**Electric cat toy turntable: product brief**

**Who and why**
- For owners of indoor cats left alone by day. The cat hunts a plush mouse that circles on a battery floor toy.

**What it must do**
- The mouse runs in the open, vanishes and returns more than once a turn.
- Two speeds: 20 and 40 turns a minute.
- Music, and one button with a cat-face theme. It stops by itself after ten minutes.
- The top gives the cat something to scratch.

**Size and mass**
- At most 310 mm across and 100 mm high, mouse included.
- At most 750 g with cells.

**Loads**
- A 6 kg cat stands anywhere on the top.
- Both forepaws (36 N) on the edge must not tip it.
- 50 N on the button, 50 N pull on the mouse, and 50 N from a hand pushed down on whatever carries the mouse.
- A held mouse pulls with no more than 2 N, and runs on when released.

**Power**
- Standard 1.5 V cells; the size is open: AAA (10.5 x 44.5 mm), AA (14.5 x 50.5 mm) or C (26.2 x 50 mm).
- 8 hours of play per set, at 1 W or less.
- Children share the room: the cells need a tool to reach, and a reversed cell does no harm. EN 62115 is the guide.

**Environment**
- Dry rooms, with cat hair, dust and claws.

**Volume and cost**
- 100,000 a year.
- Works cost up to 5 euros without cells.

**Maker**
- A toy firm with plastics moulding, textile cutting and sewing, printing and assembly lines. Regional suppliers offer die casting, pressings, turned and headed parts, springs, rubber, sintered parts, blow moulding, electronics and packaging.

The designer's answer:

**What the cat and the cells ask for**

A 6 kg cat is 60 N, wherever it stands. The mouse must come through the surface that carries the cat, so the moving parts need a load-free space below it. Eight hours at about 0.25 A is 2 Ah.

**Making the mouse appear and vanish**

1. **The top stands still and only the mouse turns.** A turning top is simpler to look at, but it carries the cat. On a 100 mm radius bearing ring with friction of 0.1, 60 N costs 0.6 N m, over ten times what a small toy motor gives through its gears. A fixed deck has openings and slots instead, and a stalk carries the mouse through them on a 92 mm radius.

2. **A hinged arm on a ring cam lifts the mouse.** A second motor would need current across the turning joint, and adds cost. A vertical slide would take the side push of a steep cam in a guide open to hair. The arm needs one pin.
   - The mouse body is 19.4 mm tall and runs 1 mm over the felt; felt and deck are 5 mm. That makes 25.4 mm to hide. A 20 degree swing on a 76 mm arm drops it 27 mm.
   - There are two rises a turn. The openings are 30 mm wide for a 24 mm body, and the slots 5.5 mm for a 3 mm stalk.

3. **Rails force each dive.** At 40 turns a minute the fall takes 28 degrees, or 0.12 s. With its eased ends it asks about 10 m/s² at the mouse, roughly what gravity gives. A cat can also lift the arm by 4.3 degrees before it meets the deck's outer ring. A rail over each fall has its mouth at 6 degrees, so it catches a lifted arm and brings it down.

**Turning it without hurting a paw**

4. **Bare 130-size motor and moulded gears.** The cost aim rules out a bought gearmotor at this volume. The ratio is 30/10 x 42/12 x 42/12 x 60/12 = 184. Three cells fall from 4.5 V to about 3 V in use. A 6 V winding of 5 ohm at 0.2 A would slow with them from 41 turns a minute to 41 x (3 - 1) / (4.5 - 1) = 23. The motor is therefore wound for 4 V, with two thirds of the turns in thicker wire. At 3 V and 0.3 A it runs at about 7,600 rpm, which gives 41 turns a minute. The main board reads the cells' voltage and sets the pulse width to hold a mean of 3 V, or about 1.8 V for 20 turns. The motor's 0.5 N mm becomes about 0.05 N m after losses.
   - Need: about 0.14 N on the roller x cam slope 0.66 x 76 mm = 7 N mm. With friction and the dragging tail I allow 10 to 20 N mm.
   - The gears are acetal and nylon; only the two equal step gears run acetal on acetal. These two and the crown gear turn on 2 mm steel pins held at both ends.

5. **A slip clutch between gears and arm.** Stalled directly at 1.35 A, the motor would give about 0.1 N m x 1.35 / 0.525 = 0.26 N m, or 2.8 N at the mouse. An 11 N spring on two faces of 10 mm mean radius slips at 11 x 2 x 10 x (0.15 to 0.35) = 33 to 77 N mm. That is above the need, below the 0.1 N m that the motor gives at 0.525 A, and under 0.9 N at the stalk.

**Carrying a cat over a moving arm**

6. **Shell and deck are one ABS moulding.** The deck is 2 mm thick, with 24 ribs and two rings below. The ribs are 10.8 mm deep at the centre and 4.3 mm at the outer ring. The arm passes 4.2 mm below that ring.

7. **A steel post props the centre.** Its 9 mm collar carries the deck and also holds the output gear down. The weight goes into the base and, after 0.5 mm of sag, into a middle foot.

8. **Nine feet under the corners.** Their tipping line lies 125 mm out; a top corner reaches about 128.5 mm. Forepaws there tip with 36 N x 3 mm = 0.1 N m, against 6.3 N x 125 mm = 0.8 N m from the toy's weight.

9. **The arm is PA6 with 30% glass.** The worst case is a 50 N tug with the mouse low and the roller against a rail: 50 N x 24 mm = 1,200 N mm on the cored 5.5 mm axle, or about 75 MPa. Just inside the collar the beam, with a section modulus of about 12.8 mm³, takes 1,100 N mm, or about 86 MPa. Moist material takes about 100 MPa, so the margin is thin. The sharp step at the collar, left out here, can use it up: it needs a radius, and the sum redone with that notch.

10. **A TPU stalk yields to claws.** A steel pin crosses each end. Beside the mouse's pin about 9.5 mm² remains: 50 / 9.5 = 5 MPa.

**Cells, button and wires out of reach**

11. **Three AA cells.** AAA cells hold about 1 Ah, too little. C cells weigh nearly 70 g each; with the 570 g toy they pass 750 g. The well opens underneath, behind a door with two tabs and one M2 screw. Shoulders keep a reversed cell off the plus contact, and the main board has a reverse guard and a 0.75 A fuse. On nearly spent cells a held mouse takes up to 0.3 + 0.225 x 27 / 50 = 0.42 A, too near 0.5 A once music is added.

12. **The nose is the button.** It closes the switch at 0.8 mm and meets the shell at 1.2 mm; the switch would be solid at 1.5 mm. A kick therefore goes into the shell.

13. **All electrics stay in the base.** No wire crosses a moving joint or goes to the shell. The button's pair runs under the cam in a 7 mm wide way that also passes its plug. Each lead has its own connector series, so none can be swapped.

14. **Hair.** The hub's skirt overlaps a collar on the drive cover by 1.5 mm. This costs no friction, but it is no seal.

**How the pieces are made**

- **Shell, cat face, nose, rails, hub:** moulded ABS, which takes knocks. The shell needs one slide, for the nose seat and its holes.
- **Base, door, covers, mouse halves:** moulded HIPS, cheaper and easily glued. Main walls are 1.2 to 2.8 mm, with draft; the cam, the case screws' posts and the battery well have rounded roots.
- **Gears, clutch discs, roller:** moulded acetal or PA6, with no cutting afterwards.
- **Post:** cold headed, so the collar costs no chips.
- **Arm and stalk:** moulded PA6-GF30 and TPU.
- **Contacts and cell springs:** stamped steel and coiled wire, nickel plated for soldering. The clutch spring is stainless wire.
- **Boards:** FR4, etched and populated by an electronics supplier.
- **Felt pad, tail, eyes:** cut on steel-rule dies. The fur is stretched over a form.
- **Bought:** motor, speaker, switch, connectors, cells, pins, screws, washer, clip, insert, feet and the mouse's pompom nose.

**From bare base to running mouse**

1. Melt the insert for the door's screw into the base; fit contacts with their springs and fold the tags.
2. Stand the gear pins; lay in the output gear, second step gear, motor with pinion, crown gear and first step gear.
3. Fit speaker, main board and button board; plug in the leads. Glue on the lead cover and screw on the drive cover.
4. Stack clutch disc, hub with arm, pressure disc, spring, washer and clip; press in the post.
5. Screw the rails under the deck; glue on felt and face, with the nose trapped between face and shell.
6. Lower the shell with the stalk in a slot; drive four screws from below.
7. Set the belly with its tail on the stalk, push in the pin, and glue on the back.
8. Add feet, cells and door; test speeds, music and a held mouse.

The owner changes only the cells. A worn mouse cannot be changed without breaking its glue joint.

**Against the brief**

- **Width, 310 mm:** met, 280 mm.
- **Height, 100 mm:** met, 88 mm with the mouse up, and 94 mm when a claw lifts it to its stop.
- **Mass, 750 g:** met, about 640 g with cells.
- **Vanishes more than once a turn:** met, twice.
- **20 and 40 turns a minute:** to be tested. On paper 7,600 / 184 = 41, held until the cells are down to about 1 V each. Speed has no feedback, so friction can still shift it.
- **Held mouse, 2 N:** under 0.9 N along the track, at the stalk. To be tested on the slopes of the cam and the rails, which can turn this into a larger push up or down. Near a ramp's end, at a slope of 0.3, it is 1 N / 0.3 x 60 / 76 = 2.6 N without friction, so a lighter clutch spring or some give in the arm has to be worked out. Running on after release is to be tested too; the clutch slips below what the motor can give, so the motor keeps turning.
- **6 kg cat anywhere:** to be tested. Beside a slot I estimate 2.7 mm of sag, out of the arm's 4.2 mm.
- **No tipping:** met, 0.1 against 0.8 N m.
- **50 N on button, mouse and arm:** to be tested. The stalk holds on paper, the arm only without the notch at its collar; nose seat, clip and glue joints are not proven.
- **8 hours:** to be tested. Holding the speed needs about 0.9 W x 8 h / 3.6 V = 2 Ah, at a mean of 1.2 V a cell, and that is about all an AA cell gives. Music comes on top, so friction or the motor's losses must be cut.
- **1 W:** to be tested. Running takes about 3 V x 0.3 A = 0.9 W, and music may add to it; the main board must keep that within the 0.1 W left.
- **Tool for the cells:** met, one screw.
- **Reversed cell, EN 62115:** to be tested. With a jammed gear the motor draws a mean of 1.35 A x 3 / 4.5 = 0.9 A from fresh cells. That is little above the fuse's 0.75 A, which may carry it for hours; at the slow speed it is 0.81 A x 1.8 / 4.5 = 0.32 A, and the fuse never blows. The main board needs a stall cut-out, which isn't in the design yet, and the motor's heat has to be tested too.
- **Music, button sequence, ten-minute stop:** to be tested on the finished board.
- **Scratching surface:** met, 3 mm felt; its wear is to be tested.
- **Hair and dust:** to be tested.
- **5 euros, 100,000 a year:** not costed; mould cavities, line times and suppliers' prices have to be worked out. One motor, moulded gears, HIPS inside and a headed post serve it.

design.py (build123d, millimetres) builds the pieces and their assembly, and ends with product, the parts list, where each made piece names the folder of its shop programs. Its other words: bodies: what moves as one, the first standing still; joins: how the copies of a body hold; joints: a tree, each at 0 in the pose drawn; holds_by: the pair that keeps a setting, or hand, or load; flexible: thin and springy; stops: copies that meet at the end of a range; couples: gears, screws, belts and cables; followers: pushed along until they touch; springs: their two ends; cables: drawn only; order: each copy with the way it comes from, and how far; show: about six seconds of the product at work; bends: pressed aside as the other moves; limbs: a latch, tab or flap that bends as part of its piece; carries: the load of its use; yearly: how many are made in a year; spec: the ratings, loads, sizes and flows of such a product; turn: leaves its place by turning; drives: what moves each axis; tools: tool points with their payload. Part 1 of 2:

FILE: design.py
"""Electric cat toy turntable: a plush mouse circles in a nine-sided shell, climbs out of one opening and dives into the next."""

from collections import namedtuple
from functools import cache
from math import acos, atan2, cos, degrees, dist, pi, radians, sin, tan

from build123d import *


# Bearings round the toy count from the front, anticlockwise from above, the way that the mouse runs.
DRAFT = 1
FINE_DRAFT = 0.6  # ribs, bores and tall thin walls
SHUT_OFF = 4  # where the halves of a mould shut on each other
ROOT_ROUND = 1  # half the wall, where ribs and walls stand on the deck or the floor
SLIP = 0.05  # steel pins in their seats

# Shell and deck
WIDTH = 280
HEIGHT = 75
SIDES = 9
SIDE = 360 / SIDES
WALL = 2
SKIRT_Z = 5  # lower edge of the shell, on the base's floor
TOP_CORNER_R = 126.5  # inside
LOW_CORNER_R = (WIDTH / 2 - WALL) / sin(radians(2 * SIDE))  # inside
RECESS_D = 233
RECESS_WALL = 1.5
RIM_ROUND = 0.6
RECESS_ROUND = 0.6  # beside the felt's lower edge
DECK_Z = 63  # underside
FELT = 3
FELT_D = 231.5
TRACK_R = 92
OPENING_W = 30
OPENING_SPAN = 29  # degrees between the centres of its round ends
FRONT_OPENING, REAR_OPENING = 59, 152
SLOT_W = 5.5
SLOT_ROUND = 4
LIP_W, LIP_H = 1.1, 1.8
WALL_RIBS = (80, 160, -160, -80)
WALL_RIB_R = 127.5
DECK_RIBS, DECK_RIB_T, DECK_RIB_R = 12, 2, 71  # as many again start at the inner ring
DECK_RIB_DEEP, DECK_RIB_SHALLOW = 11, 4.5  # at the centre and at the outer ring
DECK_RING_R, DECK_RING_DEEP = 30, 7.5  # the inner ring
DECK_RING_T, DECK_RING_ROUND = 1.4, 0.5  # both rings
DECK_HUB_D = 12  # socket of the centre post
SPRUE_D, SPRUE_DIMPLE = 5, 1.5
CASE_SCREWS, CASE_SCREW_R, CASE_JOINT_Z = (40, 120, -120, -40), 122, 62

# Cat face and nose key: x across, y up the front facet, z out of it
FACE_OUT = 3
FACE_WALL = 1.5
FACE_ROUND = 1.8
FACE_DRAFT = 12
FACE_DEPTH = 13  # before it is trimmed to the shell
FACE_CORNERS = ((0, 6, 140), (24, 8, 13), (33.5, 25.5, 18), (24.5, 44.5, 8), (21, 63, 2.6), (10, 54, 4), (0, 55, 40))  # x, y, radius
FACE_PEG_X, FACE_PEG_D = 14, 4
NOSE_Y = 23.5
NOSE_CORNERS = ((0, -8.2, 3.6), (8.8, 4.2, 2.8), (-8.8, 4.2, 2.8))
NOSE_OUT = 2
NOSE_PLAY, NOSE_STROKE, NOSE_FLANGE = 0.3, 1.2, 0.8  # behind the face, in to its seat in the shell, and the flange between them
NOSE_SEAT_D, NOSE_HOLE_D, NOSE_STEM = 17.5, 6, 4
KEY_BOARD, KEY_BOARD_Y, KEY_BOARD_Z = (22, 21), -3.5, -7.8  # size, middle below the nose, front face
KEY_SOCKET_Y, KEY_REST_X, KEY_REST_R = -9.5, 8.5, 121  # the board's socket, and the base's ribs that the board leans on

# Base
FLOOR_TOP = SKIRT_Z
FLOOR_Z = FLOOR_TOP - WALL  # underside
FLANGE_OVER = 0.9  # under the shell's edge
RIM_H = 16
RIM_T, RIM_CORNER = 2.8, 62  # at its root: it leans with the shell's wall
FLOOR_RIB_T, FLOOR_RIB_H, FLOOR_RIB_R = 1.4, 3, 134.5
CASE_POST_D, CASE_POST_ROUND = 10.3, 0.7  # at its root
FOOT_R, FOOT_D, FOOT_H = 128, 12, 3.5  # one under each corner
FOOT_CLEAR = 0.5  # the middle foot meets the floor only under a cat
THIN = 1.6  # walls of the well, door and covers
CAM_R, CAM_T = 76, 1.8
CAM_RISE, CAM_FALL = (-20, 13), (-14, 14)  # degrees from the middle of an opening
CAM_EASE = 0.25  # the share of a ramp that is rounded at each end
CHANNEL_W, CHANNEL_H, CHANNEL_WALL, CHANNEL_END = 7, 5.5, 1.2, 102  # the button's lead passes with its plug
TUNNEL_L = 5.4  # under the cam and its rounded root
HOOD_W, HOOD_R, HOOD_WALL, HOOD_LIP = 28, 127.5, 1.4, 2.2  # over the button board
HOOD_ROUND, HOOD_START = HOOD_WALL / 2, 78.4  # the lead cover's inside corners, and its end at the cam
COVER_Z, COVER_R, COVER_KNEE_R, COVER_DROP = 27, 74.3, 60, 4
COVER_SCREWS, COVER_SCREW_R, COVER_JOINT_Z = (0, 120, -120), 50, 15
COLLAR_D, COLLAR_H = 25.6, 2.5

# Dive rails: they hang over the roller along both falls of the cam, and take a lifted or batted mouse down into its opening
DIVES = (FRONT_OPENING, 360 - REAR_OPENING)
RAIL_R, RAIL_T = 74.3, 2.2
RAIL_FALL, RAIL_END = (-18, 16), 29  # degrees from the middle of the opening
RAIL_MOUTH, RAIL_PLAY = 6, 1.3  # degrees of lift over the cam, at its start and at its end
RAIL_SCREWS, RAIL_SCREW_R, RAIL_JOINT_Z, RAIL_EAR_W = (1.5, 23.5), 68.5, 57.5, 6

# Battery well for three AA cells (IEC LR6, 14.5 x 50.5 at most)
CELL_D, CELL_L, CELL_PITCH, CELL_Z = 14.3, 50.3, 14.7, 12
CELL_ROWS = ((-1, -1), (0, 1), (1, -1))  # each cell's row, and the end of the well at which its plus pole lies
WELL_Y, WELL_L, WELL_W, WELL_TOP = 41, 58.4, 45, 19.4
WELL_ROUND = THIN / 2  # its inside corners
SCOOP_X, SCOOP_D, SCOOP_Z = -8, 15, 16.5  # for a fingertip beside the outer cell
MARK_X, MARK, MARK_DEEP = 19.5, (1.2, 6), 0.4  # the plus and minus signs
DOOR_LEDGE, DOOR_SCREW_AT, DOOR_LUG_D = 2.2, (8, 67.5), 8
DOOR_SCREW, INSERT_D, INSERT_L = (2, 6), 3, 4  # M2 in a heat-set insert
DOOR_TAB_X, DOOR_TAB_W, DOOR_TAB_L, DOOR_TAB_Z = 14, 8, 3, 5.8  # z: the middle of its tip
NOTCH_AT, NOTCH, NOTCH_Z = (20, 67), (10, 5), 5.6  # for a nail under the door's edge
CONTACT_T, CONTACT_W, CONTACT_H, CONTACT_X = 0.4, 11, 14.7, 29
PIP_D, PIP_H = 1.6, 1.1  # a plus pole bears on it, or it centres a spring
PIP_SUNK, POLE_GAP = 0.4, 6.2  # behind shoulders that only a plus pole, or a spring, passes
CELL_SPRING_D, CELL_SPRING_WIRE, CELL_SPRING_FREE, CELL_SPRING_COILS = 4.8, 0.45, 9.2, 5  # 3.5 N on a usual cell, 2.3 N on the shortest
TAG_W, TAG_L, TAG_HOLE = 3, 5.8, 1.2
TAG_FOLD, TAG_FOLD_R = 70, 0.4  # folded over the well's roof, it holds the contact in its slot

# Gear train, 1:184
MODULE, PRESSURE, THINNING, SHIFT = 0.5, 20, 0.05, 0.3
PINION_ADDENDUM, WHEEL_ADDENDUM = 1, 1.1  # long teeth stay in mesh over the play of the pins
MOTOR_TEETH, CROWN_TEETH, PINION_TEETH, WHEEL_TEETH, OUTPUT_TEETH = 10, 30, 12, 42, 60
TRAIN_ANGLES = (-25, -50, -90)  # from the output gear back to the crown gear, from +x
PINION_H, WHEEL_H, OUTPUT_H, END_PLAY = 4, 2.5, 3, 0.2
CROWN_IN, CROWN_OUT, CROWN_DISC, CROWN_HUB = 7.3, 8.5, 1.5, 3.5
MOTOR_Z, MOTOR_SET_BACK, MOTOR_PINION_L, PINION_PRESS = 13.2, 13.5, 5, 0.02
CRUSH, CRUSH_RIBS, CRUSH_RIB_R = 0.2, 3, 0.3  # in the pinion's bore
STEP_Z, OUTPUT_Z = (14.7, 11.6), 12  # undersides
PIN_D, PIN_L, PIN_BORE, PIN_BOSS_D = 2, 20, 2.15, 4.2  # ISO 2338 dowels
PIN_ROOM = 20.9  # between the floors of their holes; the longest is 20.5
JOURNAL_D, JOURNAL_Z = 9.4, 26  # top of the boss that the output gear runs on
SLEEVE_D, SHOULDER_Z, SPINDLE_D, SPINDLE_FLATS, SPINDLE_TOP = 13.4, 28.8, 12, 10.6, 48.6
NECK_D = 10  # takes the washer and the clip

# Centre post: its collar holds the output gear down and carries the deck, and its top keeps the deck from rocking
POST_D, POST_Z, POST_TOP, POST_END_ROOM = 6, 7, 62, 0.6
POST_FOOT_D, POST_FOOT_L, POST_PRESS = 5, 7, 0.05  # knurled
POST_COLLAR_D, POST_COLLAR_H, SPINDLE_FLOAT = 9, 1.8, 0.4  # the gears' faces would meet at 0.6
POST_COLLAR_Z = SPINDLE_TOP + SPINDLE_FLOAT
DECK_HUB_Z = POST_COLLAR_Z + POST_COLLAR_H

# Slip clutch: 11 N on two faces of 10 mean radius slips at 0.03 to 0.08 N m, under 1 N at the mouse, which asks for 0.01 to 0.02
DISC_D, DISC_T, DISC_HUB_D, DISC_HUB_H, DISC_RELIEF_D = 24, 2, 15, 1.2, 16
SPRING_D, SPRING_WIRE, SPRING_L, SPRING_FREE, SPRING_COILS = 18, 1.3, 8, 12, 2  # when free, it ends below the spindle's top
TAKE_UP = 0.8  # end float of the pressure disc
WASHER_D, WASHER_BORE, WASHER_T = 20, 10.5, 2  # ISO 7089 M10
CLIP_D, CLIP_T, CLIP_RISE, CLIP_TEETH, CLIP_BITE = 18.4, 0.3, 1.3, 6, 0.05  # push-on
HUB_D, HUB_SKIRT = 30.5, 4
HUB_Z = SHOULDER_Z + DISC_HUB_H + DISC_T
SPRING_Z = HUB_Z + WALL + DISC_T
WASHER_Z = SPRING_Z + SPRING_L

# Arm
MOUSE_AT = -36
PIVOT_R, PIVOT_Z, LIFT = 16, 48, 20
EYE_D, EYE_L, EAR_T = 6, 14.4, 2.6
KNURL_D, KNURL_L, KNURL_TEETH = 2.25, 2.4, 12  # on the arm's pivot pin
ARM_CRANK, ARM_L, ARM_COLLAR_D = 2.5, 55, 7.6  # rise and length of the beam
ARM_RISE = 4.3  # degrees that a claw can lift it, until its collar meets the deck's outer ring
AXLE_D, ROLLER_D, ROLLER_L, PEG_W, PEG_H = 5.5, 9, 14.4, 3, 4.4
STALK_X = TRACK_R - PIVOT_R
SOCKET_D, SOCKET_L, STEM_W, STALK_W, STALK_T = 8, 9, 7, 5.4, 3
STALK_IN, STALK_OVER = 6, 4  # from the belly up to the cross pin, and beyond it
STALK_PIN_L, STALK_GRIP = 8, 0.1  # ISO 2338 dowels across both its ends, and how tightly it grips them and the arm

# Mouse: x toward the nose, z up from the belly
MOUSE_PROFILE = ((-23, 3.4), (-20.5, 5.6), (-12.5, 9.9), (1, 12), (14, 9.8), (22, 5.6), (26, 2.4))  # x, half width
MOUSE_TALL = 1.35  # height of the back over the half width
MOUSE_Z, MOUSE_INSET, MOUSE_YAW = 69, 1.5, 9
FUR = 1  # the pile is left smooth
MOUSE_WALL, BELLY_H = 1.2, 3.2
MOUSE_EYE_D, MOUSE_EYE_ROW, MOUSE_EYE_ANGLE, MOUSE_NOSE_D = 6, 4, 20, 5.5
TAIL_T, TAIL_W, TAIL_ROOT_W, TAIL_ROOT_L = 2, 5.5, 3.6, 8
TAIL_X, TAIL_DROOP = -20.4, 12  # where it leaves the rump
TAIL_ARC = ((-9, -1.5), (-29, 4), (-45, 20))

# Electrics
BOARD, BOARD_T, BOARD_CORNER, BOARD_AT, BOARD_Z = (32, 40), 1.6, 2, (-44, -4), 10
BOARD_SCREWS = ((-12, -16), (12, 16))
# Each lead has a connector series of its own, so that no plug fits another's socket; middle: of the housing, from the row of pins
Series = namedtuple("Series", "pitch hole pin tail width depth middle height plug_top")
EH = Series(2.5, 1, 0.64, 3.2, 7.5, 3.8, -0.3, 6, 8.1)  # JST EH
PH = Series(2, 0.75, 0.5, 3.4, 5.9, 4.5, -0.55, 6, 8)  # JST PH
ZH = Series(1.5, 0.7, 0.45, 2.7, 4.5, 3.5, -0.45, 4.5, 5.6)  # JST ZH
MOLEX = Series(1.25, 0.5, 0.3, 2.3, 4.25, 3.2, 0.45, 4.2, 5.2)  # Molex 53047 and 51021
SOCKET_WALL, SOCKET_FLOOR, PLUG_GRIP = 0.5, 1.2, 0.04
BOARD_SOCKETS = {"cells": ((0, 15), EH), "motor": ((11, -6), PH), "speaker": ((-2, -15), MOLEX), "button": ((10, -15), ZH)}
SPEAKER_AT, SPEAKER_Z = (-36, -44), 6
GRILLE_SLOTS, GRILLE_PITCH, GRILLE_W = (16, 21, 22, 21, 16), 4.2, 2.6
BIG_SCREW, BIG_PILOT, BIG_CLEAR = (2.9, 9.5), 2.3, 3.2  # tapping screws
SMALL_SCREW, SMALL_PILOT, SMALL_CLEAR, SMALL_BOSS_D = (2.2, 6.5), 1.75, 2.4, 4.8

# Bought units
MOTOR_D, MOTOR_FLATS, MOTOR_L, MOTOR_CAP, MOTOR_TABS, MOTOR_TAB_X = 20.1, 15.1, 25, 5, 3, 6.6  # size 130
MOTOR_SHAFT_D, MOTOR_SHAFT_L, MOTOR_BOSS_D, MOTOR_BOSS_H = 2, 9, 6.1, 1.6
SPEAKER_D, SPEAKER_H, SPEAKER_RIM, SPEAKER_RIM_H, SPEAKER_TRAY, SPEAKER_FLOOR, SPEAKER_CUP = 28, 5, 2, 0.6, 2.6, 22, 13.5
SPEAKER_VENT, SPEAKER_PAD = 2.2, (1.35, -8.9, -3.9)
SWITCH_W, SWITCH_H, SWITCH_BODY_H, SWITCH_BUTTON_D, SWITCH_TRAVEL = 6, 5, 3.4, 3.5, 1.5

ON = (Align.CENTER, Align.CENTER, Align.MIN)
UNDER = (Align.CENTER, Align.CENTER, Align.MAX)


def around(r, bearing):
    return r * sin(radians(bearing)), -r * cos(radians(bearing))


def radial(bearing):
    """A place whose x points outward at that bearing."""
    return Rot(0, 0, bearing - 90)


def onward(start, length, angle):
    return start[0] + length * cos(radians(angle)), start[1] + length * sin(radians(angle))


SECOND_PIN = onward((0, 0), MODULE * (PINION_TEETH + OUTPUT_TEETH) / 2, TRAIN_ANGLES[0])
FIRST_PIN = onward(SECOND_PIN, MODULE * (PINION_TEETH + WHEEL_TEETH) / 2, TRAIN_ANGLES[1])
CROWN_PIN = onward(FIRST_PIN, MODULE * (PINION_TEETH + WHEEL_TEETH) / 2, TRAIN_ANGLES[2])
CROWN_Z = MOTOR_Z + MODULE * (MOTOR_TEETH / 2 + 1.5)  # the floor between its teeth
GEAR_SEATS = (  # pin, underside and top of its gear
    (CROWN_PIN, CROWN_Z - CROWN_HUB, CROWN_Z + CROWN_DISC + PINION_H),
    *((pin, z, z + PINION_H + WHEEL_H) for pin, z in zip((FIRST_PIN, SECOND_PIN), STEP_Z)),
)
MOTOR_PLANE = Plane((CROWN_PIN[0] - MOTOR_SET_BACK, CROWN_PIN[1], MOTOR_Z), x_dir=(0, 1, 0), z_dir=(1, 0, 0))
MOTOR_SADDLES = (MOTOR_PLANE.origin.X - 4, MOTOR_PLANE.origin.X - 16)
LOW_FLAT_R = LOW_CORNER_R * cos(radians(SIDE / 2))
FRONT_LEAN = atan2(LOW_FLAT_R - TOP_CORNER_R, HEIGHT - WALL - SKIRT_Z)
FACET = Plane((0, -LOW_FLAT_R - WALL / cos(FRONT_LEAN), SKIRT_Z), x_dir=(1, 0, 0), z_dir=(0, -cos(FRONT_LEAN), sin(FRONT_LEAN)))
DOOR_TOP = FLOOR_Z + THIN
DOOR_EDGE = WELL_Y - WELL_W / 2 - DOOR_LEDGE
CONTACT_Z = WELL_TOP - CONTACT_H
PLATE_X = CONTACT_X - CONTACT_T
PIP_X = PLATE_X - PIP_H
TAG_ROOT = CONTACT_H + THIN - TAG_FOLD_R + 0.1  # where the fold starts
TAG_BEND_L = radians(TAG_FOLD) * (TAG_FOLD_R + CONTACT_T / 2)
TAG_TURN = Pos(TAG_ROOT, 0, CONTACT_T + TAG_FOLD_R) * Rot(0, -TAG_FOLD, 0) * Pos(-TAG_ROOT - TAG_BEND_L, 0, -CONTACT_T - TAG_FOLD_R)
TAG_HOLE_X = CONTACT_H + TAG_L - TAG_W / 2
CELL_SPRING_L = PLATE_X + PIP_X - CELL_L
SCOOP_AT = (SCOOP_X, WELL_Y + WELL_W / 2)
SWITCH = FACET.location * Pos(0, NOSE_Y, KEY_BOARD_Z)
KEY_BOARD_FOOT, KEY_BOARD_HEAD = ((SWITCH * Pos(0, KEY_BOARD_Y + end * KEY_BOARD[1] / 2)).position for end in (-1, 1))  # edges of its front face
HOOD_Z = KEY_BOARD_HEAD.Z + 0.3
RAIL_PARTING = RAIL_JOINT_Z - THIN / 2
TAIL_SEAT = Pos(TAIL_X, 0, BELLY_H - TAIL_T / cos(radians(TAIL_DROOP))) * Rot(0, -TAIL_DROOP, 0)
END_PIPS, BRIDGE_PIPS = (0,), (-CELL_PITCH / 2, CELL_PITCH / 2)
STALK_SEAT = Pos(0, -MOUSE_INSET) * Rot(0, 0, -MOUSE_YAW)
KEY_SOCKET = ((0, KEY_SOCKET_Y - KEY_BOARD_Y), ZH)
CORNERS = [SIDE * (k + 0.5) for k in range(SIDES)]  # of the shell's lower edge
FOOT_PLACES = [(0, 0, FOOT_H + FOOT_CLEAR), *[(*around(FOOT_R, a), FOOT_H) for a in CORNERS]]
RAIL_SCREW_PLACES = [around(RAIL_SCREW_R, dive + a) for dive in DIVES for a in RAIL_SCREWS]


def peg(d, z0, z1, draft=DRAFT, mode=Mode.ADD):
    """A round boss or hole, d across at z0, that narrows toward z1."""
    far, low = d - 2 * abs(z1 - z0) * tan(radians(draft)), min(z0, z1)
    with Locations((0, 0, low)):
        if draft:
            Cone(*((d / 2, far / 2) if z0 < z1 else (far / 2, d / 2)), abs(z1 - z0), align=ON, mode=mode)
        else:
            Cylinder(d / 2, abs(z1 - z0), align=ON, mode=mode)


def pad(x, y, z0, z1, draft=FINE_DRAFT, mode=Mode.ADD):
    """A rib or pocket, x by y at z0, that narrows toward z1."""
    less = 2 * abs(z1 - z0) * tan(radians(draft))
    ends = [Face.make_rect(x - k, y - k, Plane.XY.offset(z)).outer_wire() for z, k in ((z0, 0), (z1, less))]
    add(Solid.make_loft(ends, ruled=True), mode=mode)


def lead_in(d, z, way, size=0.4):
    """Chamfers the mouth of a hole that goes from z up (1) or down (-1)."""
    peg(d + 2 * size, z, z + way * 1.5 * size, 45, Mode.SUBTRACT)


def turned(*points, mode=Mode.ADD):
    """A ring or disc from its section, as (radius, z)."""
    with BuildSketch(Plane.XZ, mode=Mode.PRIVATE) as section:
        Polygon(*points, align=None)
    revolve(section.sketch, Axis.Z, mode=mode)


def rounded_outline(corners):
    """A polygon of (x, y, radius)."""
    with BuildSketch(mode=Mode.PRIVATE) as outline:
        Polygon(*[c[:2] for c in corners], align=None)
        for x, y, r in corners:
            fillet(outline.vertices().sort_by_distance((x, y, 0))[0], r)
    return outline.sketch


def rib_section(root, tip, high, radius=ROOT_ROUND):
    """A rib or wall that stands on y = 0, rounded at its root into a foot that lies within the floor."""
    with BuildSketch(mode=Mode.PRIVATE) as section:
        Polygon((-root / 2, 0), (root / 2, 0), (tip / 2, high), (-tip / 2, high), align=None)
        Rectangle(root + 2.4 * radius, WALL / 4, align=(Align.CENTER, Align.MAX))
        fillet(section.vertices().sort_by_distance((0, 0, 0))[:2], radius)
    return section.sketch


@cache
def shell_room():
    """Two nonagons, half a side apart, joined by eighteen triangles."""
    low = [(*around(LOW_CORNER_R, a), SKIRT_Z) for a in CORNERS]
    top = [(*around(TOP_CORNER_R, SIDE * k), HEIGHT - WALL) for k in range(SIDES)]
    with BuildPart(mode=Mode.PRIVATE) as room:
        ConvexPolyhedron(low + top)
    return room.part


@cache
def shell_skin():
    with BuildPart(mode=Mode.PRIVATE) as skin:
        add(Solid(shell_room().solid().offset_3d(None, WALL, kind=Kind.ARC).wrapped))
        split(bisect_by=Plane.XY.offset(SKIRT_Z))
    return skin.part


@cache
def deck_cutouts(margin=0):
    """Two pairs of openings, each pair joined by a slot for the mouse's stalk."""
    with BuildSketch(mode=Mode.PRIVATE) as cutouts:
        for first, second in ((-FRONT_OPENING, FRONT_OPENING), (REAR_OPENING, 360 - REAR_OPENING)):
            runs = [(middle - OPENING_SPAN / 2, OPENING_SPAN, OPENING_W) for middle in (first, second)] + [(first, second - first, SLOT_W)]
            for start, span, width in runs:
                SlotArc(Edge.make_three_point_arc(*[around(TRACK_R, start + span * k / 2) for k in range(3)]), width + 2 * margin)
        fillet([v for v in cutouts.vertices() if abs(dist((v.X, v.Y), (0, 0)) - TRACK_R) < SLOT_W], SLOT_ROUND - margin)
    return cutouts.sketch


def key_holes():
    """Middle and diameter of the holes behind the cat face."""
    return [(FACET.from_local_coords((x, NOSE_Y, -WALL / 2)), d) for x, d in ((0, NOSE_HOLE_D), (-FACE_PEG_X, FACE_PEG_D + 0.4), (FACE_PEG_X, FACE_PEG_D + 0.4))]


def nose_seat():
    """The recess behind the face, on whose floor the nose key's flange stops."""
    floor = FACE_OUT - FACE_WALL - NOSE_PLAY - NOSE_FLANGE - NOSE_STROKE
    with BuildPart(mode=Mode.PRIVATE) as seat, Locations(FACET.location * Pos(0, NOSE_Y)):
        peg(NOSE_SEAT_D + 0.6, 1, floor, 10)
    return seat.part


def deck_rib(start):
    """A rib along x from that radius to the outer ring, deepest at the centre."""
    deep, slope = DECK_RIB_DEEP + 1, (DECK_RIB_DEEP - DECK_RIB_SHALLOW) / (DECK_RIB_R - DECK_HUB_D / 2)
    with BuildPart(mode=Mode.PRIVATE) as rib:
        with BuildSketch(Plane.YZ.offset(start)), Locations((0, DECK_Z)):
            add(rib_section(DECK_RIB_T, DECK_RIB_T - 2 * deep * tan(radians(FINE_DRAFT)), deep), rotation=180)
        extrude(amount=DECK_RIB_R - start)
        split(bisect_by=Plane((DECK_RIB_R, 0, DECK_Z - DECK_RIB_SHALLOW + 0.2), z_dir=(-slope, 0, 1)))
    return rib.part


def make_shell():
    deck_top, ceiling = DECK_Z + WALL, HEIGHT - WALL
    with BuildPart() as shell:
        add(shell_skin())
        add(shell_room(), mode=Mode.SUBTRACT)
        peg(RECESS_D + 2 * RECESS_WALL - 0.2, ceiling + 0.5, DECK_Z, 2)
        peg(RECESS_D, HEIGHT, deck_top, 2, Mode.SUBTRACT)
        fillet(shell.faces().filter_by(Axis.Z).sort_by(Axis.Z)[-1].inner_wires()[0].edges(), RIM_ROUND)
        for z, r in ((deck_top, RECESS_ROUND), (DECK_Z, RECESS_ROUND + RECESS_WALL)):
            fillet(shell.edges().filter_by(GeomType.CIRCLE).filter_by_position(Axis.Z, z - 0.1, z + 0.1), r)
        # Openings, with lips that place the felt and guard its edge
        with BuildSketch(Plane.XY.offset(deck_top)):
            add(deck_cutouts(LIP_W))
        extrude(amount=LIP_H)
        for pair in range(2):
            for z, margin in ((DECK_Z, 0), (deck_top + LIP_H, 0.1)):
                with BuildSketch(Plane.XY.offset(z)):
                    add(deck_cutouts(margin).faces().sort_by(Axis.Y)[pair])
            loft(ruled=True, mode=Mode.SUBTRACT)
        # Ribs under the deck, the bosses of the dive rails, and the socket of the centre post, straight so that the deck can't rock
        for r, deep in ((DECK_RING_R, DECK_RING_DEEP), (DECK_RIB_R, DECK_RIB_SHALLOW)):
            with BuildSketch(Plane.XZ), Locations((r, DECK_Z)):
                add(rib_section(DECK_RING_T, DECK_RING_T - 0.2, deep, DECK_RING_ROUND), rotation=180)
            revolve(axis=Axis.Z)
        for start, first in ((DECK_HUB_D / 2 - 1, 0), (DECK_RING_R, 180 / DECK_RIBS)):
            rib = deck_rib(start)
            with PolarLocations(0, DECK_RIBS, first):
                add(rib)
        with Locations(*RAIL_SCREW_PLACES):
            peg(SMALL_BOSS_D, DECK_Z, RAIL_JOINT_Z)
            peg(SMALL_PILOT, RAIL_JOINT_Z, DECK_Z + 0.3, 0, Mode.SUBTRACT)
            lead_in(SMALL_PILOT, RAIL_JOINT_Z, 1, 0.3)
        peg(DECK_HUB_D, DECK_Z, DECK_HUB_Z)
        peg(POST_D + SLIP, DECK_HUB_Z, POST_TOP + POST_END_ROOM, 0, Mode.SUBTRACT)
        lead_in(POST_D + SLIP, DECK_HUB_Z, 1)
        turned((0, deck_top), (0, deck_top - SPRUE_DIMPLE), (SPRUE_D / 2, deck_top), mode=Mode.SUBTRACT)  # where the sprue is trimmed
        # Upright ribs on the wall
        with BuildPart(mode=Mode.PRIVATE) as wall_rib:
            for z, inner, outer, t in ((SKIRT_Z + 0.3, WALL_RIB_R, LOW_FLAT_R + 0.5, 0.9), (ceiling - 4, TOP_CORNER_R + 0.2, TOP_CORNER_R + 1, 2)):
                with BuildSketch(Plane.XY.offset(z)), Locations(((inner + outer) / 2, 0)):
                    Rectangle(outer - inner, t)
            loft(ruled=True)
        with Locations(*[radial(a) for a in WALL_RIBS]):
            add(wall_rib.part)
        # Screw bosses in four corners
        with Locations(*[radial(a) * Pos(CASE_SCREW_R, 0) for a in CASE_SCREWS]):
            peg(6.2, ceiling, CASE_JOINT_Z)
            pad(10, 1.4, ceiling, DECK_Z + 0.5)
            peg(BIG_PILOT + 0.1, CASE_JOINT_Z, ceiling - 0.2, FINE_DRAFT, Mode.SUBTRACT)
            lead_in(BIG_PILOT, CASE_JOINT_Z, 1)
        # Seat and hole for the nose key, and holes for the face's pegs
        add(nose_seat(), mode=Mode.SUBTRACT)
        for middle, d in key_holes():
            with Locations(Plane(middle, z_dir=(0, -1, 0))):
                Cylinder(d / 2, 3 * WALL, mode=Mode.SUBTRACT)
    return shell.part


def make_scratch_pad():
    with BuildPart() as felt:
        with BuildSketch():
            Circle(FELT_D / 2)
            add(deck_cutouts(LIP_W + 0.1), mode=Mode.SUBTRACT)
        extrude(amount=FELT)
    return felt.part


@cache
def face_form(inset=0):
    """The cat's head, from its front back into the shell."""
    with BuildPart(mode=Mode.PRIVATE) as head:
        with BuildSketch(Plane.XY.offset(FACE_OUT - inset)):
            add(rounded_outline(FACE_CORNERS + tuple((-x, y, r) for x, y, r in FACE_CORNERS[-2:0:-1])))
            if inset:
                offset(amount=-inset * 0.85)
        extrude(amount=FACE_DEPTH, dir=(0, 0, -1), taper=-FACE_DRAFT)
        if not inset:
            fillet(head.faces().sort_by(Axis.Z)[-1].edges(), FACE_ROUND)
    return head.part


def nose_outline(margin=0):
    with BuildSketch(mode=Mode.PRIVATE) as outline:
        add(rounded_outline(NOSE_CORNERS))
        if margin:
            offset(amount=margin)
    return outline.sketch


def make_cat_face():
    back = FACE_OUT - FACE_WALL
    with BuildPart() as face:
        add(face_form())
        add(face_form(FACE_WALL), mode=Mode.SUBTRACT)
        add(FACET.to_local_coords(shell_skin()), mode=Mode.SUBTRACT)
        with BuildSketch(Plane.XY.offset(back)), Locations((0, NOSE_Y)):
            add(nose_outline(0.25))
        extrude(amount=FACE_WALL, mode=Mode.SUBTRACT)
        # Pegs that place it on the shell
        with Locations((-FACE_PEG_X, NOSE_Y), (FACE_PEG_X, NOSE_Y)):
            peg(FACE_PEG_D, back, -WALL)
            peg(FACE_PEG_D - 2, -WALL, back, mode=Mode.SUBTRACT)
    return face.part


def make_nose_key():
    flange, roof = FACE_OUT - FACE_WALL - NOSE_PLAY, FACE_OUT + NOSE_OUT - FACE_WALL
    tip, half = KEY_BOARD_Z + SWITCH_H, NOSE_STEM / 2
    with BuildPart() as key:
        with BuildSketch(Plane.XY.offset(flange)):
            add(nose_outline())
        extrude(amount=FACE_OUT + NOSE_OUT - flange, taper=DRAFT)
        fillet(key.faces().sort_by(Axis.Z)[-1].edges(), 1.4)
        # Flange that traps it and stops it on the shell, and hollow
        with BuildSketch(Plane.XY.offset(flange)):
            add(nose_outline(1))
        extrude(amount=-NOSE_FLANGE)
        with BuildSketch(Plane.XY.offset(flange - NOSE_FLANGE)):
            add(nose_outline(-1.2))
        extrude(amount=roof - flange + NOSE_FLANGE, taper=DRAFT, mode=Mode.SUBTRACT)
        # Cross-shaped stem, pointed so that it rides on to the switch's button as the shell comes down
        pad(NOSE_STEM, 1.1, roof, tip)
        pad(1.1, NOSE_STEM, roof, tip)
        turned((half - NOSE_STROKE, tip), (half + 0.5, tip), (half + 0.5, tip + NOSE_STROKE + 0.5), mode=Mode.SUBTRACT)
    return key.part


def eased(u):
    """A straight ramp from 0 to 1 with rounded ends."""
    u, slope = min(max(u, 0), 1), 1 / (1 - CAM_EASE)
    if CAM_EASE <= u <= 1 - CAM_EASE:
        return slope * (u - CAM_EASE / 2)
    end = slope * min(u, 1 - u) ** 2 / (2 * CAM_EASE)
    return end if u < 0.5 else 1 - end


def ramp(bearing, middle, span):
    return eased((bearing - middle - span[0]) / (span[1] - span[0]))


def cam_lift(bearing):
    """The arm's angle on the cam: up along the two slots, down under the deck."""
    bearing = (bearing + 100) % 360 - 100
    up = sum(ramp(bearing, out, CAM_RISE) - ramp(bearing, back, CAM_FALL) for out, back in zip((-FRONT_OPENING, REAR_OPENING), DIVES))
    return LIFT * (up - 1)


def rail_lift(bearing):
    """The highest angle that a dive rail leaves the arm, from the middle of its opening."""
    return RAIL_MOUTH - (RAIL_MOUTH + LIFT - RAIL_PLAY) * ramp(bearing, 0, RAIL_FALL)


def roller_track(lift, side, r, bearing):
    """Where the roller touches a track under (-1) or over (1) it, while the arm follows lift."""
    before, axle, after = (PIVOT_Z + ARM_CRANK / cos(a) + (r - PIVOT_R) * tan(a) for a in (radians(lift(bearing + step)) for step in (-0.1, 0, 0.1)))
    slope, reach = atan2(after - before, r * radians(0.2)), side * ROLLER_D / 2
    return Vector(*around(r, bearing - degrees(reach * sin(slope) / r)), axle + reach * cos(slope) / cos(radians(lift(bearing))))


def cam_ring():
    high = roller_track(cam_lift, -1, CAM_R, 0).Z + 1 - FLOOR_TOP
    with BuildPart(mode=Mode.PRIVATE) as ring:
        with BuildSketch(Plane.XZ), Locations((CAM_R, FLOOR_TOP)):
            add(rib_section(CAM_T + 2 * high * tan(radians(FINE_DRAFT)), CAM_T, high))
        revolve(axis=Axis.Z)
        edges = [Edge.make_spline([roller_track(cam_lift, -1, r, a) for a in range(-100, 260, 2)], periodic=True, parameters=list(range(181))) for r in (CAM_R - 3, CAM_R + 3)]
        split(bisect_by=Face.make_surface_from_curves(*edges), keep=Keep.BOTH)
    return ring.solids().sort_by(Axis.Z)[0]


def rail_track():
    """The face that the roller runs under, a little larger than the rail."""
    bearings = range(RAIL_FALL[0] - 6, RAIL_END + 6, 2)
    return Face.make_surface_from_curves(*[Edge.make_spline([roller_track(rail_lift, 1, r, a) for a in bearings], parameters=list(bearings)) for r in (RAIL_R - 2, RAIL_R + 2)])


def make_dive_rail():  # about the toy's axis, for an opening at bearing 0
    halves = [(RAIL_T / 2 - abs(z - RAIL_PARTING) * tan(radians(FINE_DRAFT)), z) for z in (COVER_Z, RAIL_PARTING, DECK_Z)]
    with BuildPart(mode=Mode.PRIVATE) as wall:
        with BuildSketch(Plane.XZ.rotated((0, 0, RAIL_FALL[0] - 90))):
            Polygon(*[(RAIL_R + t, z) for t, z in halves], *[(RAIL_R - t, z) for t, z in halves[::-1]], align=None)
        revolve(axis=Axis.Z, revolution_arc=RAIL_END - RAIL_FALL[0])
        split(bisect_by=rail_track(), keep=Keep.BOTH)
    with BuildPart() as rail:
        add(wall.solids().sort_by(Axis.Z)[-1])
        with BuildSketch(Plane.XY.offset(RAIL_JOINT_Z)), Locations(*[radial(a) * Pos(RAIL_SCREW_R, 0) for a in RAIL_SCREWS]):
            Circle(RAIL_EAR_W / 2)
            Rectangle(RAIL_R - RAIL_SCREW_R, RAIL_EAR_W, align=(Align.MIN, Align.CENTER))
            Circle(SMALL_CLEAR / 2, mode=Mode.SUBTRACT)
        extrude(amount=-THIN)
    return rail.part


def door_outline(margin=0):
    with BuildSketch(mode=Mode.PRIVATE) as outline:
        with Locations((0, WELL_Y)):
            RectangleRounded(WELL_L + 2 * (DOOR_LEDGE + margin), WELL_W + 2 * (DOOR_LEDGE + margin), 2 + margin)
        with Locations(SCOOP_AT):
            Circle(SCOOP_D / 2 + DOOR_LEDGE + margin)
        with Locations(DOOR_SCREW_AT), Locations((0, -3)):
            SlotCenterToCenter(6, DOOR_LUG_D + 2 * margin, rotation=90)
    return outline.sketch


def contact_places():
    """Middle and width of each contact's plate, at both ends of the well."""
    return [(end, WELL_Y + end * y, w) for end in (-1, 1) for y, w in ((CELL_PITCH, CONTACT_W), (-CELL_PITCH / 2, CONTACT_W + CELL_PITCH))]

def make_base():
    with BuildPart() as base:
        # Floor, and the rim that enters the shell
        with BuildSketch(Plane.XY.offset(SKIRT_Z)) as flange:
            RegularPolygon(LOW_FLAT_R + FLANGE_OVER, SIDES, major_radius=False, rotation=90)
            fillet(flange.vertices(), 3)
        extrude(amount=WALL, dir=(0, 0, -1), taper=20)
        with BuildSketch(Plane.XY.offset(SKIRT_Z)) as rim:
            RegularPolygon(LOW_FLAT_R - 0.25, SIDES, major_radius=False, rotation=90)
            fillet(rim.vertices(), RIM_CORNER)
        extrude(amount=RIM_H, taper=5)
        with BuildSketch(Plane.XY.offset(SKIRT_Z)) as inside:
            RegularPolygon(LOW_FLAT_R - 0.25 - RIM_T, SIDES, major_radius=False, rotation=90)
            fillet(inside.vertices(), RIM_CORNER - RIM_T)
        extrude(amount=RIM_H, taper=-FINE_DRAFT, mode=Mode.SUBTRACT)
        fillet(base.faces().filter_by_position(Axis.Z, FLOOR_TOP - 0.1, FLOOR_TOP + 0.1).sort_by(SortBy.AREA)[-1].edges(), ROOT_ROUND)
        with Locations(*[radial(a) * Pos(LOW_FLAT_R, 0) for a in WALL_RIBS]):
            pad(10, 3, SKIRT_Z + RIM_H, SKIRT_Z, 2.5, Mode.SUBTRACT)
        with Locations(*FOOT_PLACES):
            Cylinder(FOOT_D / 2 + 0.2, FOOT_H, align=UNDER, mode=Mode.SUBTRACT)
        # Ring cam and floor ribs
        add(cam_ring())
        with Locations(*[radial(a) * Pos((CAM_R + FLOOR_RIB_R) / 2, 0) for a in CORNERS]):
            pad(FLOOR_RIB_R - CAM_R, FLOOR_RIB_T, FLOOR_TOP, FLOOR_TOP + FLOOR_RIB_H)
        # Posts for the case screws
        with BuildPart(mode=Mode.PRIVATE) as post:
            peg(CASE_POST_D, FLOOR_TOP, CASE_JOINT_Z, FINE_DRAFT)
            peg(CASE_POST_D + 2 * ROOT_ROUND, FLOOR_TOP, FLOOR_TOP - WALL / 4, 0)
            fillet(post.faces().filter_by(Axis.Z).sort_by(Axis.Z)[1].inner_wires()[0].edges(), CASE_POST_ROUND)
        with Locations(*[around(CASE_SCREW_R, a) for a in CASE_SCREWS]):
            add(post.part)
            peg(7.5, FLOOR_Z, CASE_JOINT_Z - WALL, FINE_DRAFT, Mode.SUBTRACT)
            peg(BIG_CLEAR, CASE_JOINT_Z - WALL, CASE_JOINT_Z, 0, Mode.SUBTRACT)
        # Channel for the button's lead, and its way under the cam
        with Locations(*[(side * (CHANNEL_W + CHANNEL_WALL) / 2, -(CAM_R + CHANNEL_END) / 2) for side in (-1, 1)]):
            pad(CHANNEL_WALL, CHANNEL_END - CAM_R, FLOOR_TOP, FLOOR_TOP + CHANNEL_H - HOOD_ROUND)
        with Locations((0, -CAM_R)):
            pad(CHANNEL_W, TUNNEL_L, FLOOR_Z, FLOOR_TOP + CHANNEL_H, 3, Mode.SUBTRACT)
        # The button board stands in the notches of two ribs and leans on them, between two stops
        with BuildPart(mode=Mode.PRIVATE) as rest:
            with Locations((0, -KEY_REST_R)):
                pad(1.8, 12, FLOOR_TOP, KEY_BOARD_HEAD.Z - 1)
            with BuildSketch(Plane(SWITCH.position, x_dir=FACET.z_dir, z_dir=(-1, 0, 0))), Locations((0, KEY_BOARD_Y - KEY_BOARD[1] / 2)):
                Polygon((-BOARD_T, 0), (0.15, 0), (0.5, 2.5), (6, 2.5), (6, KEY_BOARD[1]), (-BOARD_T, KEY_BOARD[1]), align=None)
            extrude(amount=2, both=True, mode=Mode.SUBTRACT)
        with Locations((-KEY_REST_X, 0), (KEY_REST_X, 0)):
            add(rest.part)
        with Locations(*[(side * (KEY_BOARD[0] / 2 + 0.85), KEY_BOARD_FOOT.Y + BOARD_T) for side in (-1, 1)]):
            pad(THIN, 6, FLOOR_TOP, KEY_BOARD_FOOT.Z + 5)
        # Battery well with a scoop for a fingertip, and the ledge, screw boss and nail notch of its door
        with Locations(SCOOP_AT):
            peg(SCOOP_D + 2 * (DOOR_LEDGE + WALL), FLOOR_TOP, DOOR_TOP + THIN)
            peg(SCOOP_D + 2 * THIN, FLOOR_TOP, SCOOP_Z + THIN)
        with Locations(NOTCH_AT):
            pad(NOTCH[0] + 2 * THIN, NOTCH[1] + 2 * THIN, FLOOR_TOP, NOTCH_Z + THIN)
        with BuildPart() as well:
            with Locations((0, WELL_Y)):
                pad(WELL_L + 2 * (DOOR_LEDGE + WALL), WELL_W + 2 * (DOOR_LEDGE + WALL), FLOOR_TOP, DOOR_TOP + THIN)
                pad(WELL_L + 2 * THIN, WELL_W + 2 * THIN, FLOOR_TOP, WELL_TOP + THIN)
            fillet(well.faces().filter_by(Axis.Z).sort_by(Axis.Z)[1].inner_wires()[0].edges(), WELL_ROUND)
            fillet(well.edges().group_by(Axis.Z)[-1].filter_by(Axis.X), WELL_ROUND + THIN)  # its ends stay flat for the contacts' tags
        with Locations(DOOR_SCREW_AT):
            peg(DOOR_LUG_D + 2 * WALL, FLOOR_TOP, DOOR_TOP + THIN)
            peg(2 * INSERT_D + 0.6, FLOOR_TOP, DOOR_TOP + INSERT_L + 1.5 + THIN)
            peg(INSERT_D, DOOR_TOP, DOOR_TOP + INSERT_L + 1.5, 0, Mode.SUBTRACT)
            lead_in(INSERT_D, DOOR_TOP, 1, 0.2)
        with BuildSketch(Plane.XY.offset(FLOOR_Z)):
            add(door_outline())
        extrude(amount=THIN, mode=Mode.SUBTRACT)
        with BuildPart(mode=Mode.SUBTRACT) as room:
            with Locations((0, WELL_Y)):
                pad(2 * (PIP_X - PIP_SUNK), WELL_W, DOOR_TOP, WELL_TOP)
            fillet(room.edges().filter_by_position(Axis.Z, DOOR_TOP + 1, HEIGHT), WELL_ROUND)
        with Locations(SCOOP_AT):
            peg(SCOOP_D, DOOR_TOP, SCOOP_Z, mode=Mode.SUBTRACT)
        with Locations(NOTCH_AT):
            pad(*NOTCH, FLOOR_Z, NOTCH_Z, 3, Mode.SUBTRACT)
        # At each pole a gap in the end wall, for the cell's nub or for its spring, and its sign in the well's roof
        for row, plus in CELL_ROWS:
            for end, bars in ((plus, (MARK, MARK[::-1])), (-plus, (MARK,))):
                with Locations((end * PIP_X, WELL_Y + row * CELL_PITCH)):
                    pad(3.2, POLE_GAP, DOOR_TOP, WELL_TOP, mode=Mode.SUBTRACT)
                with Locations((end * MARK_X, WELL_Y + row * CELL_PITCH, WELL_TOP)):
                    for bar in bars:
                        Box(*bar, MARK_DEEP, align=ON, mode=Mode.SUBTRACT)
        for end, y, w in contact_places():
            with Locations((end * (CONTACT_X - 0.35), y)):
                pad(1.1, w + 0.4, DOOR_TOP, WELL_TOP, mode=Mode.SUBTRACT)
                with Locations((0, 0, WELL_TOP)):
                    Box(0.78, TAG_W + 0.6, THIN, align=ON, mode=Mode.SUBTRACT)
        with BuildPart(mode=Mode.PRIVATE) as saddle:
            pad(1.4, WELL_W + 1, WELL_TOP, CELL_Z + 4)
            with Locations(*[(0, row * CELL_PITCH, CELL_Z) for row, _ in CELL_ROWS]):
                Cylinder(CELL_D / 2 + 0.1, 2, rotation=(0, 90, 0), mode=Mode.SUBTRACT)
        with Locations((-CELL_L / 4, WELL_Y), (CELL_L / 4, WELL_Y)):
            add(saddle.part)
        with Locations((-DOOR_TAB_X, DOOR_EDGE), (DOOR_TAB_X, DOOR_EDGE)):
            with Locations((0, 1.5, DOOR_TOP)):
                Box(DOOR_TAB_W + 1, 3, 2.9, align=ON, mode=Mode.SUBTRACT)
            with Locations((0, -2, FLOOR_TOP)):
                Box(DOOR_TAB_W + 1, 4, 2, align=ON, mode=Mode.SUBTRACT)
        # Journal of the output gear, with the seat of the centre post
        peg(JOURNAL_D + 2 * (JOURNAL_Z - FLOOR_TOP) * tan(radians(FINE_DRAFT)), FLOOR_TOP, JOURNAL_Z, FINE_DRAFT)
        step = POST_Z + POST_FOOT_L - 0.5
        mouth = POST_D + SLIP + 2 * (JOURNAL_Z - step) * tan(radians(FINE_DRAFT))
        peg(mouth, JOURNAL_Z, step, FINE_DRAFT, Mode.SUBTRACT)
        lead_in(mouth, JOURNAL_Z, -1, 0.3)
        peg(POST_FOOT_D - POST_PRESS, step, POST_Z, 0, Mode.SUBTRACT)
        lead_in(POST_FOOT_D - POST_PRESS, step, -1)
        peg(POST_D, FLOOR_Z, POST_Z - WALL, mode=Mode.SUBTRACT)
        with PolarLocations(JOURNAL_D / 2 + 2, 4, 20):
            pad(4.4, 1.4, FLOOR_TOP, OUTPUT_Z - 1.5)
        # Bosses of the gear pins
        for pin, under, _ in GEAR_SEATS:
            with Locations(pin):
                peg(PIN_BOSS_D + 0.3, FLOOR_TOP, under)
                peg(PIN_D + SLIP, under, FLOOR_TOP, 0, Mode.SUBTRACT)
                lead_in(PIN_D + SLIP, under, -1, 0.3)
        # Cradle of the motor: a fork for each of its two bearings, and two saddles
        for x in (MOTOR_PLANE.origin.X + 0.9, MOTOR_PLANE.origin.X - MOTOR_L - 0.9):
            with Locations((x, CROWN_PIN[1])):
                pad(THIN, 10.4, FLOOR_TOP, MOTOR_Z + 2.8)
                with Locations((0, 0, MOTOR_Z)):
                    Cylinder(MOTOR_BOSS_D / 2 + 0.05, 2, rotation=(0, 90, 0), mode=Mode.SUBTRACT)
                pad(3, MOTOR_BOSS_D + 0.9, MOTOR_Z + 3, MOTOR_Z - 0.4, 7.7, Mode.SUBTRACT)
        with Locations(*[(x, CROWN_PIN[1]) for x in MOTOR_SADDLES]):
            pad(THIN, 12, FLOOR_TOP, MOTOR_Z - MOTOR_FLATS / 2)
        # Posts of the drive cover and of the main board
        with Locations(*[around(COVER_SCREW_R, a) for a in COVER_SCREWS]):
            peg(6.3, FLOOR_TOP, COVER_JOINT_Z)
            peg(BIG_PILOT + 0.1, COVER_JOINT_Z, FLOOR_TOP, FINE_DRAFT, Mode.SUBTRACT)
            lead_in(BIG_PILOT, COVER_JOINT_Z, -1)
        with Locations(BOARD_AT), Locations(*BOARD_SCREWS):
            peg(SMALL_BOSS_D, FLOOR_TOP, BOARD_Z)
            peg(SMALL_PILOT, BOARD_Z, FLOOR_TOP - 0.5, 0, Mode.SUBTRACT)
            lead_in(SMALL_PILOT, BOARD_Z, -1, 0.3)
        # Seat and grille of the speaker
        with Locations(SPEAKER_AT):
            peg(SPEAKER_D + 2.8, FLOOR_TOP, SPEAKER_Z + 2)
            peg(SPEAKER_D + 0.3, SPEAKER_Z + 2, SPEAKER_Z, mode=Mode.SUBTRACT)
            peg(SPEAKER_D - 2 * SPEAKER_RIM, SPEAKER_Z, FLOOR_TOP, mode=Mode.SUBTRACT)
        with BuildSketch(Plane.XY.offset(FLOOR_Z)), Locations(SPEAKER_AT):
            for k, length in enumerate(GRILLE_SLOTS):
                with Locations((0, GRILLE_PITCH * (k - (len(GRILLE_SLOTS) - 1) / 2))):
                    SlotOverall(length, GRILLE_W)
        extrude(amount=WALL, mode=Mode.SUBTRACT)
    return base.part


def make_battery_door():
    with BuildPart() as door:
        with BuildSketch(Plane.XY.offset(FLOOR_Z)):
            add(door_outline(-0.25))
        extrude(amount=THIN)
        with BuildSketch(Plane.YZ):
            tip, top = DOOR_EDGE - DOOR_TAB_L, FLOOR_TOP + 1.5
            Polygon((DOOR_EDGE + 0.25, DOOR_TOP), (DOOR_EDGE + 1.75, DOOR_TOP), (DOOR_EDGE + 1.7, top), (tip + 0.05, top), (tip, DOOR_TAB_Z),
                    (tip + 0.05, FLOOR_TOP + 0.1), (DOOR_EDGE + 0.25, FLOOR_TOP + 0.1), align=None)
        tab = extrude(amount=DOOR_TAB_W / 2, both=True, mode=Mode.PRIVATE)
        with Locations((-DOOR_TAB_X, 0), (DOOR_TAB_X, 0)):
            add(tab)
        with Locations(DOOR_SCREW_AT):
            peg(SMALL_CLEAR, FLOOR_Z, DOOR_TOP, 0, Mode.SUBTRACT)
            peg(4.2, FLOOR_Z, FLOOR_Z + 1.1, 45, Mode.SUBTRACT)
    return door.part


def lead_ends():
    """The lead cover's two open ends, as planes that face inward; they lean for the mould."""
    lean = radians(SHUT_OFF)
    return [Plane((0, -r, FLOOR_TOP), z_dir=(0, way * cos(lean), -sin(lean))) for r, way in ((HOOD_R, 1), (HOOD_START, -1))]


def lead_room(more=0):
    """The room under the lead cover, or so much more: the channel, the hood, and its open front under the lip."""
    back, lip = CHANNEL_END + HOOD_WALL, -KEY_BOARD_HEAD.Y + 0.6
    rooms = (
        (CHANNEL_W + 2 * CHANNEL_WALL + 0.2, CAM_R, back + 2, FLOOR_TOP + CHANNEL_H),
        (HOOD_W, back, lip, HOOD_Z),
        (HOOD_W, lip - 3, HOOD_R + 2, HOOD_Z - HOOD_LIP),
    )
    with BuildPart(mode=Mode.PRIVATE) as room:
        for wide, start, end, top in rooms:
            with BuildPart() as bay:
                with Locations((0, -(start + end) / 2)):
                    pad(wide + 2 * more, end - start + 2 * more, FLOOR_TOP, top + more)
                fillet(bay.edges().filter_by_position(Axis.Z, FLOOR_TOP + 1, HEIGHT), HOOD_ROUND + more)
    return room.part


def make_lead_cover():  # it hides the button's lead, plug and board from paws, and holds the board in its notches
    front, rear = lead_ends()
    with BuildPart() as cover:
        with Locations((0, -(CHANNEL_END + HOOD_R + 1) / 2)):
            pad(HOOD_W + 2 * HOOD_WALL, HOOD_R + 1 - CHANNEL_END, FLOOR_TOP, HOOD_Z + HOOD_WALL)
        split(bisect_by=front)
        _, uprights, roof = cover.edges().group_by(Axis.Z)
        fillet(roof + uprights.group_by(Axis.Y)[-1], HOOD_ROUND + HOOD_WALL)
        with BuildPart() as channel:
            with Locations((0, -(CAM_R + CHANNEL_END + 1) / 2)):
                pad(CHANNEL_W + 2 * (CHANNEL_WALL + HOOD_WALL), CHANNEL_END + 1 - CAM_R, FLOOR_TOP, FLOOR_TOP + CHANNEL_H + HOOD_WALL)
            fillet(channel.edges().group_by(Axis.Z)[-1].sort_by(SortBy.LENGTH)[2:], HOOD_ROUND + HOOD_WALL)
            split(bisect_by=rear)
        neck = cover.edges().filter_by_position(Axis.Y, -CHANNEL_END - 0.2, -CHANNEL_END).filter_by_position(Axis.X, -CHANNEL_W, CHANNEL_W)
        fillet(neck.filter_by_position(Axis.Z, FLOOR_TOP + 1, HOOD_Z / 2), HOOD_ROUND)
        add(lead_room(), mode=Mode.SUBTRACT)
    return cover.part


def make_drive_cover():
    under, rim = COVER_Z - THIN, COVER_Z - COVER_DROP
    with BuildPart() as cover:
        bore = SLEEVE_D / 2 + 1
        turned((bore, under), (COVER_KNEE_R - 0.3, under), (COVER_R, rim - THIN), (COVER_R - 0.05, rim), (COVER_KNEE_R, COVER_Z), (bore, COVER_Z))
        peg(COLLAR_D, COVER_Z, COVER_Z + COLLAR_H)
        peg(COLLAR_D - 2.6, COVER_Z + COLLAR_H, COVER_Z, mode=Mode.SUBTRACT)
        with Locations(*[around(COVER_SCREW_R, a) for a in COVER_SCREWS]):
            peg(10, under, COVER_JOINT_Z)
            peg(6.9, COVER_Z, COVER_JOINT_Z + THIN, mode=Mode.SUBTRACT)
            peg(BIG_CLEAR, COVER_JOINT_Z, COVER_JOINT_Z + THIN, 0, Mode.SUBTRACT)
        for pin, _, top in GEAR_SEATS:
            with Locations(pin):
                peg(PIN_BOSS_D + 0.2, under, top + END_PLAY)
                peg(PIN_D + 0.1, top + END_PLAY, FLOOR_TOP + PIN_ROOM, 0, Mode.SUBTRACT)
                lead_in(PIN_D + 0.1, top + END_PLAY, 1, 0.3)
        with Locations(*[(x, CROWN_PIN[1]) for x in MOTOR_SADDLES]):
            pad(1.2, 12, under, MOTOR_Z + MOTOR_FLATS / 2)
    return cover.part


def contact_outline(pips):
    """A contact as it lies in the strip, x up the well, with its tag."""
    with BuildSketch(mode=Mode.PRIVATE) as outline:
        with Locations((CONTACT_H / 2, 0)):
            RectangleRounded(CONTACT_H, CONTACT_W + CELL_PITCH * (len(pips) - 1), 0.8)
        with Locations((CONTACT_H + TAG_L / 2 - 1, 0)):
            RectangleRounded(TAG_L + 2, TAG_W, 0.8)
        fillet([v for v in outline.vertices() if abs(v.X - CONTACT_H) < 0.01 and abs(v.Y) < TAG_W], 0.2)
    return outline.sketch


def contact_blank(pips):
    """A contact as stamped: a pip for each cell, and a hole for the lead if it serves only one."""
    with BuildPart(mode=Mode.PRIVATE) as plate:
        with BuildSketch():
            add(contact_outline(pips))
            if len(pips) == 1:
                with Locations((TAG_HOLE_X, 0)):
                    Circle(TAG_HOLE / 2, mode=Mode.SUBTRACT)
        extrude(amount=CONTACT_T)
        with Locations(*[(CELL_Z - CONTACT_Z, y) for y in pips]):
            peg(PIP_D + 2 * PIP_H, CONTACT_T, CONTACT_T + PIP_H, 45)
            peg(PIP_D + 2 * PIP_H, 0, PIP_H, 45, Mode.SUBTRACT)
    return plate.part


def contact(pips):
    """A contact as fitted, with its tag folded."""
    blank = contact_blank(pips)
    with BuildPart() as plate:
        add(blank)
        split(bisect_by=Plane.YZ.offset(TAG_ROOT), keep=Keep.BOTTOM)
        revolve(plate.faces().sort_by(Axis.X)[-1], Axis((TAG_ROOT, 0, CONTACT_T + TAG_FOLD_R), (0, -1, 0)), TAG_FOLD)
        add(TAG_TURN * blank.split(Plane.YZ.offset(TAG_ROOT + TAG_BEND_L)))
    return plate.part


def make_end_contact():
    return contact(END_PIPS)


def make_bridge_contact():
    return contact(BRIDGE_PIPS)


def coil(d, wire, length):
    with BuildPart() as spring:
        Cylinder(d / 2, length, align=ON)
        Cylinder(d / 2 - wire, length, align=ON, mode=Mode.SUBTRACT)
    return spring.part


def make_cell_spring():
    return coil(CELL_SPRING_D, CELL_SPRING_WIRE, CELL_SPRING_L)


def gear_outline(teeth, shift, addendum):
    """Involute teeth, the first on +x."""
    pitch, pressure = MODULE * teeth / 2, radians(PRESSURE)
    base, root, tip = pitch * cos(pressure), pitch - MODULE * (addendum + 0.35 - shift), pitch + MODULE * (addendum + shift)
    at_base = (pi * MODULE / 2 + 2 * shift * MODULE * tan(pressure) - THINNING) / (2 * pitch) + tan(pressure) - pressure
    low = max(base, root)
    flank = [(r, degrees(at_base - tan(acos(base / r)) + acos(base / r))) for r in (low, (low + tip) / 2, tip)]
    edges = []
    for middle in (360 * k / teeth for k in range(teeth)):
        sides = [[onward((0, 0), r, middle + side * a) for r, a in flank] for side in (-1, 1)]
        feet = [onward((0, 0), root, middle + a) for a in (-flank[0][1], flank[0][1], 360 / teeth - flank[0][1])]
        edges += [Edge.make_three_point_arc(*side) for side in sides] + [Edge.make_line(sides[0][-1], sides[1][-1]), Edge.make_line(feet[1], feet[2])]
        if low > root:
            edges += [Edge.make_line(foot, side[0]) for foot, side in zip(feet, sides)]
    return Face(Wire(edges))


def toothed(teeth, shift, z, height, addendum=WHEEL_ADDENDUM):
    extrude(Pos(0, 0, z) * gear_outline(teeth, shift, addendum), height, dir=(0, 0, 1))


def make_motor_pinion():
    with BuildPart() as pinion:
        toothed(MOTOR_TEETH, 0.1, 0, MOTOR_PINION_L, 0.9)
        # The ribs still grip the shaft when the bore comes out large
        with BuildSketch():
            Circle((MOTOR_SHAFT_D - PINION_PRESS) / 2)
            with PolarLocations((MOTOR_SHAFT_D - CRUSH) / 2 + CRUSH_RIB_R, CRUSH_RIBS):
                Circle(CRUSH_RIB_R, mode=Mode.SUBTRACT)
        extrude(amount=MOTOR_PINION_L, mode=Mode.SUBTRACT)
        lead_in(MOTOR_SHAFT_D - CRUSH, 0, 1)
    return pinion.part


def make_crown_gear():
    with BuildPart() as crown:
        peg(2 * CROWN_OUT + 0.4, 0, CROWN_DISC)
        with BuildPart(mode=Mode.PRIVATE) as tooth:
            for r, foot, tip in ((CROWN_IN, 0.42, 0.22), (CROWN_OUT, 0.6, 0.11)):  # half widths: the flanks lean more toward the rim
                with BuildSketch(Plane.YZ.offset(r)):
                    Polygon((-foot, 0), (-tip, -2.2 * MODULE), (tip, -2.2 * MODULE), (foot, 0), align=None)
            loft(ruled=True)
        with PolarLocations(0, CROWN_TEETH):
            add(tooth.part)
        toothed(PINION_TEETH, SHIFT, CROWN_DISC, PINION_H, PINION_ADDENDUM)
        peg(PIN_BOSS_D + 0.4, 0, -CROWN_HUB)
        peg(PIN_BORE, -CROWN_HUB, CROWN_DISC + PINION_H, 0, Mode.SUBTRACT)
        lead_in(PIN_BORE, -CROWN_HUB, 1, 0.3)
    return crown.part


def make_step_gear():
    with BuildPart() as gear:
        toothed(PINION_TEETH, SHIFT, 0, PINION_H, PINION_ADDENDUM)
        toothed(WHEEL_TEETH, -SHIFT, PINION_H, WHEEL_H)
        peg(PIN_BORE, 0, PINION_H + WHEEL_H, 0, Mode.SUBTRACT)
        lead_in(PIN_BORE, 0, 1, 0.3)
    return gear.part
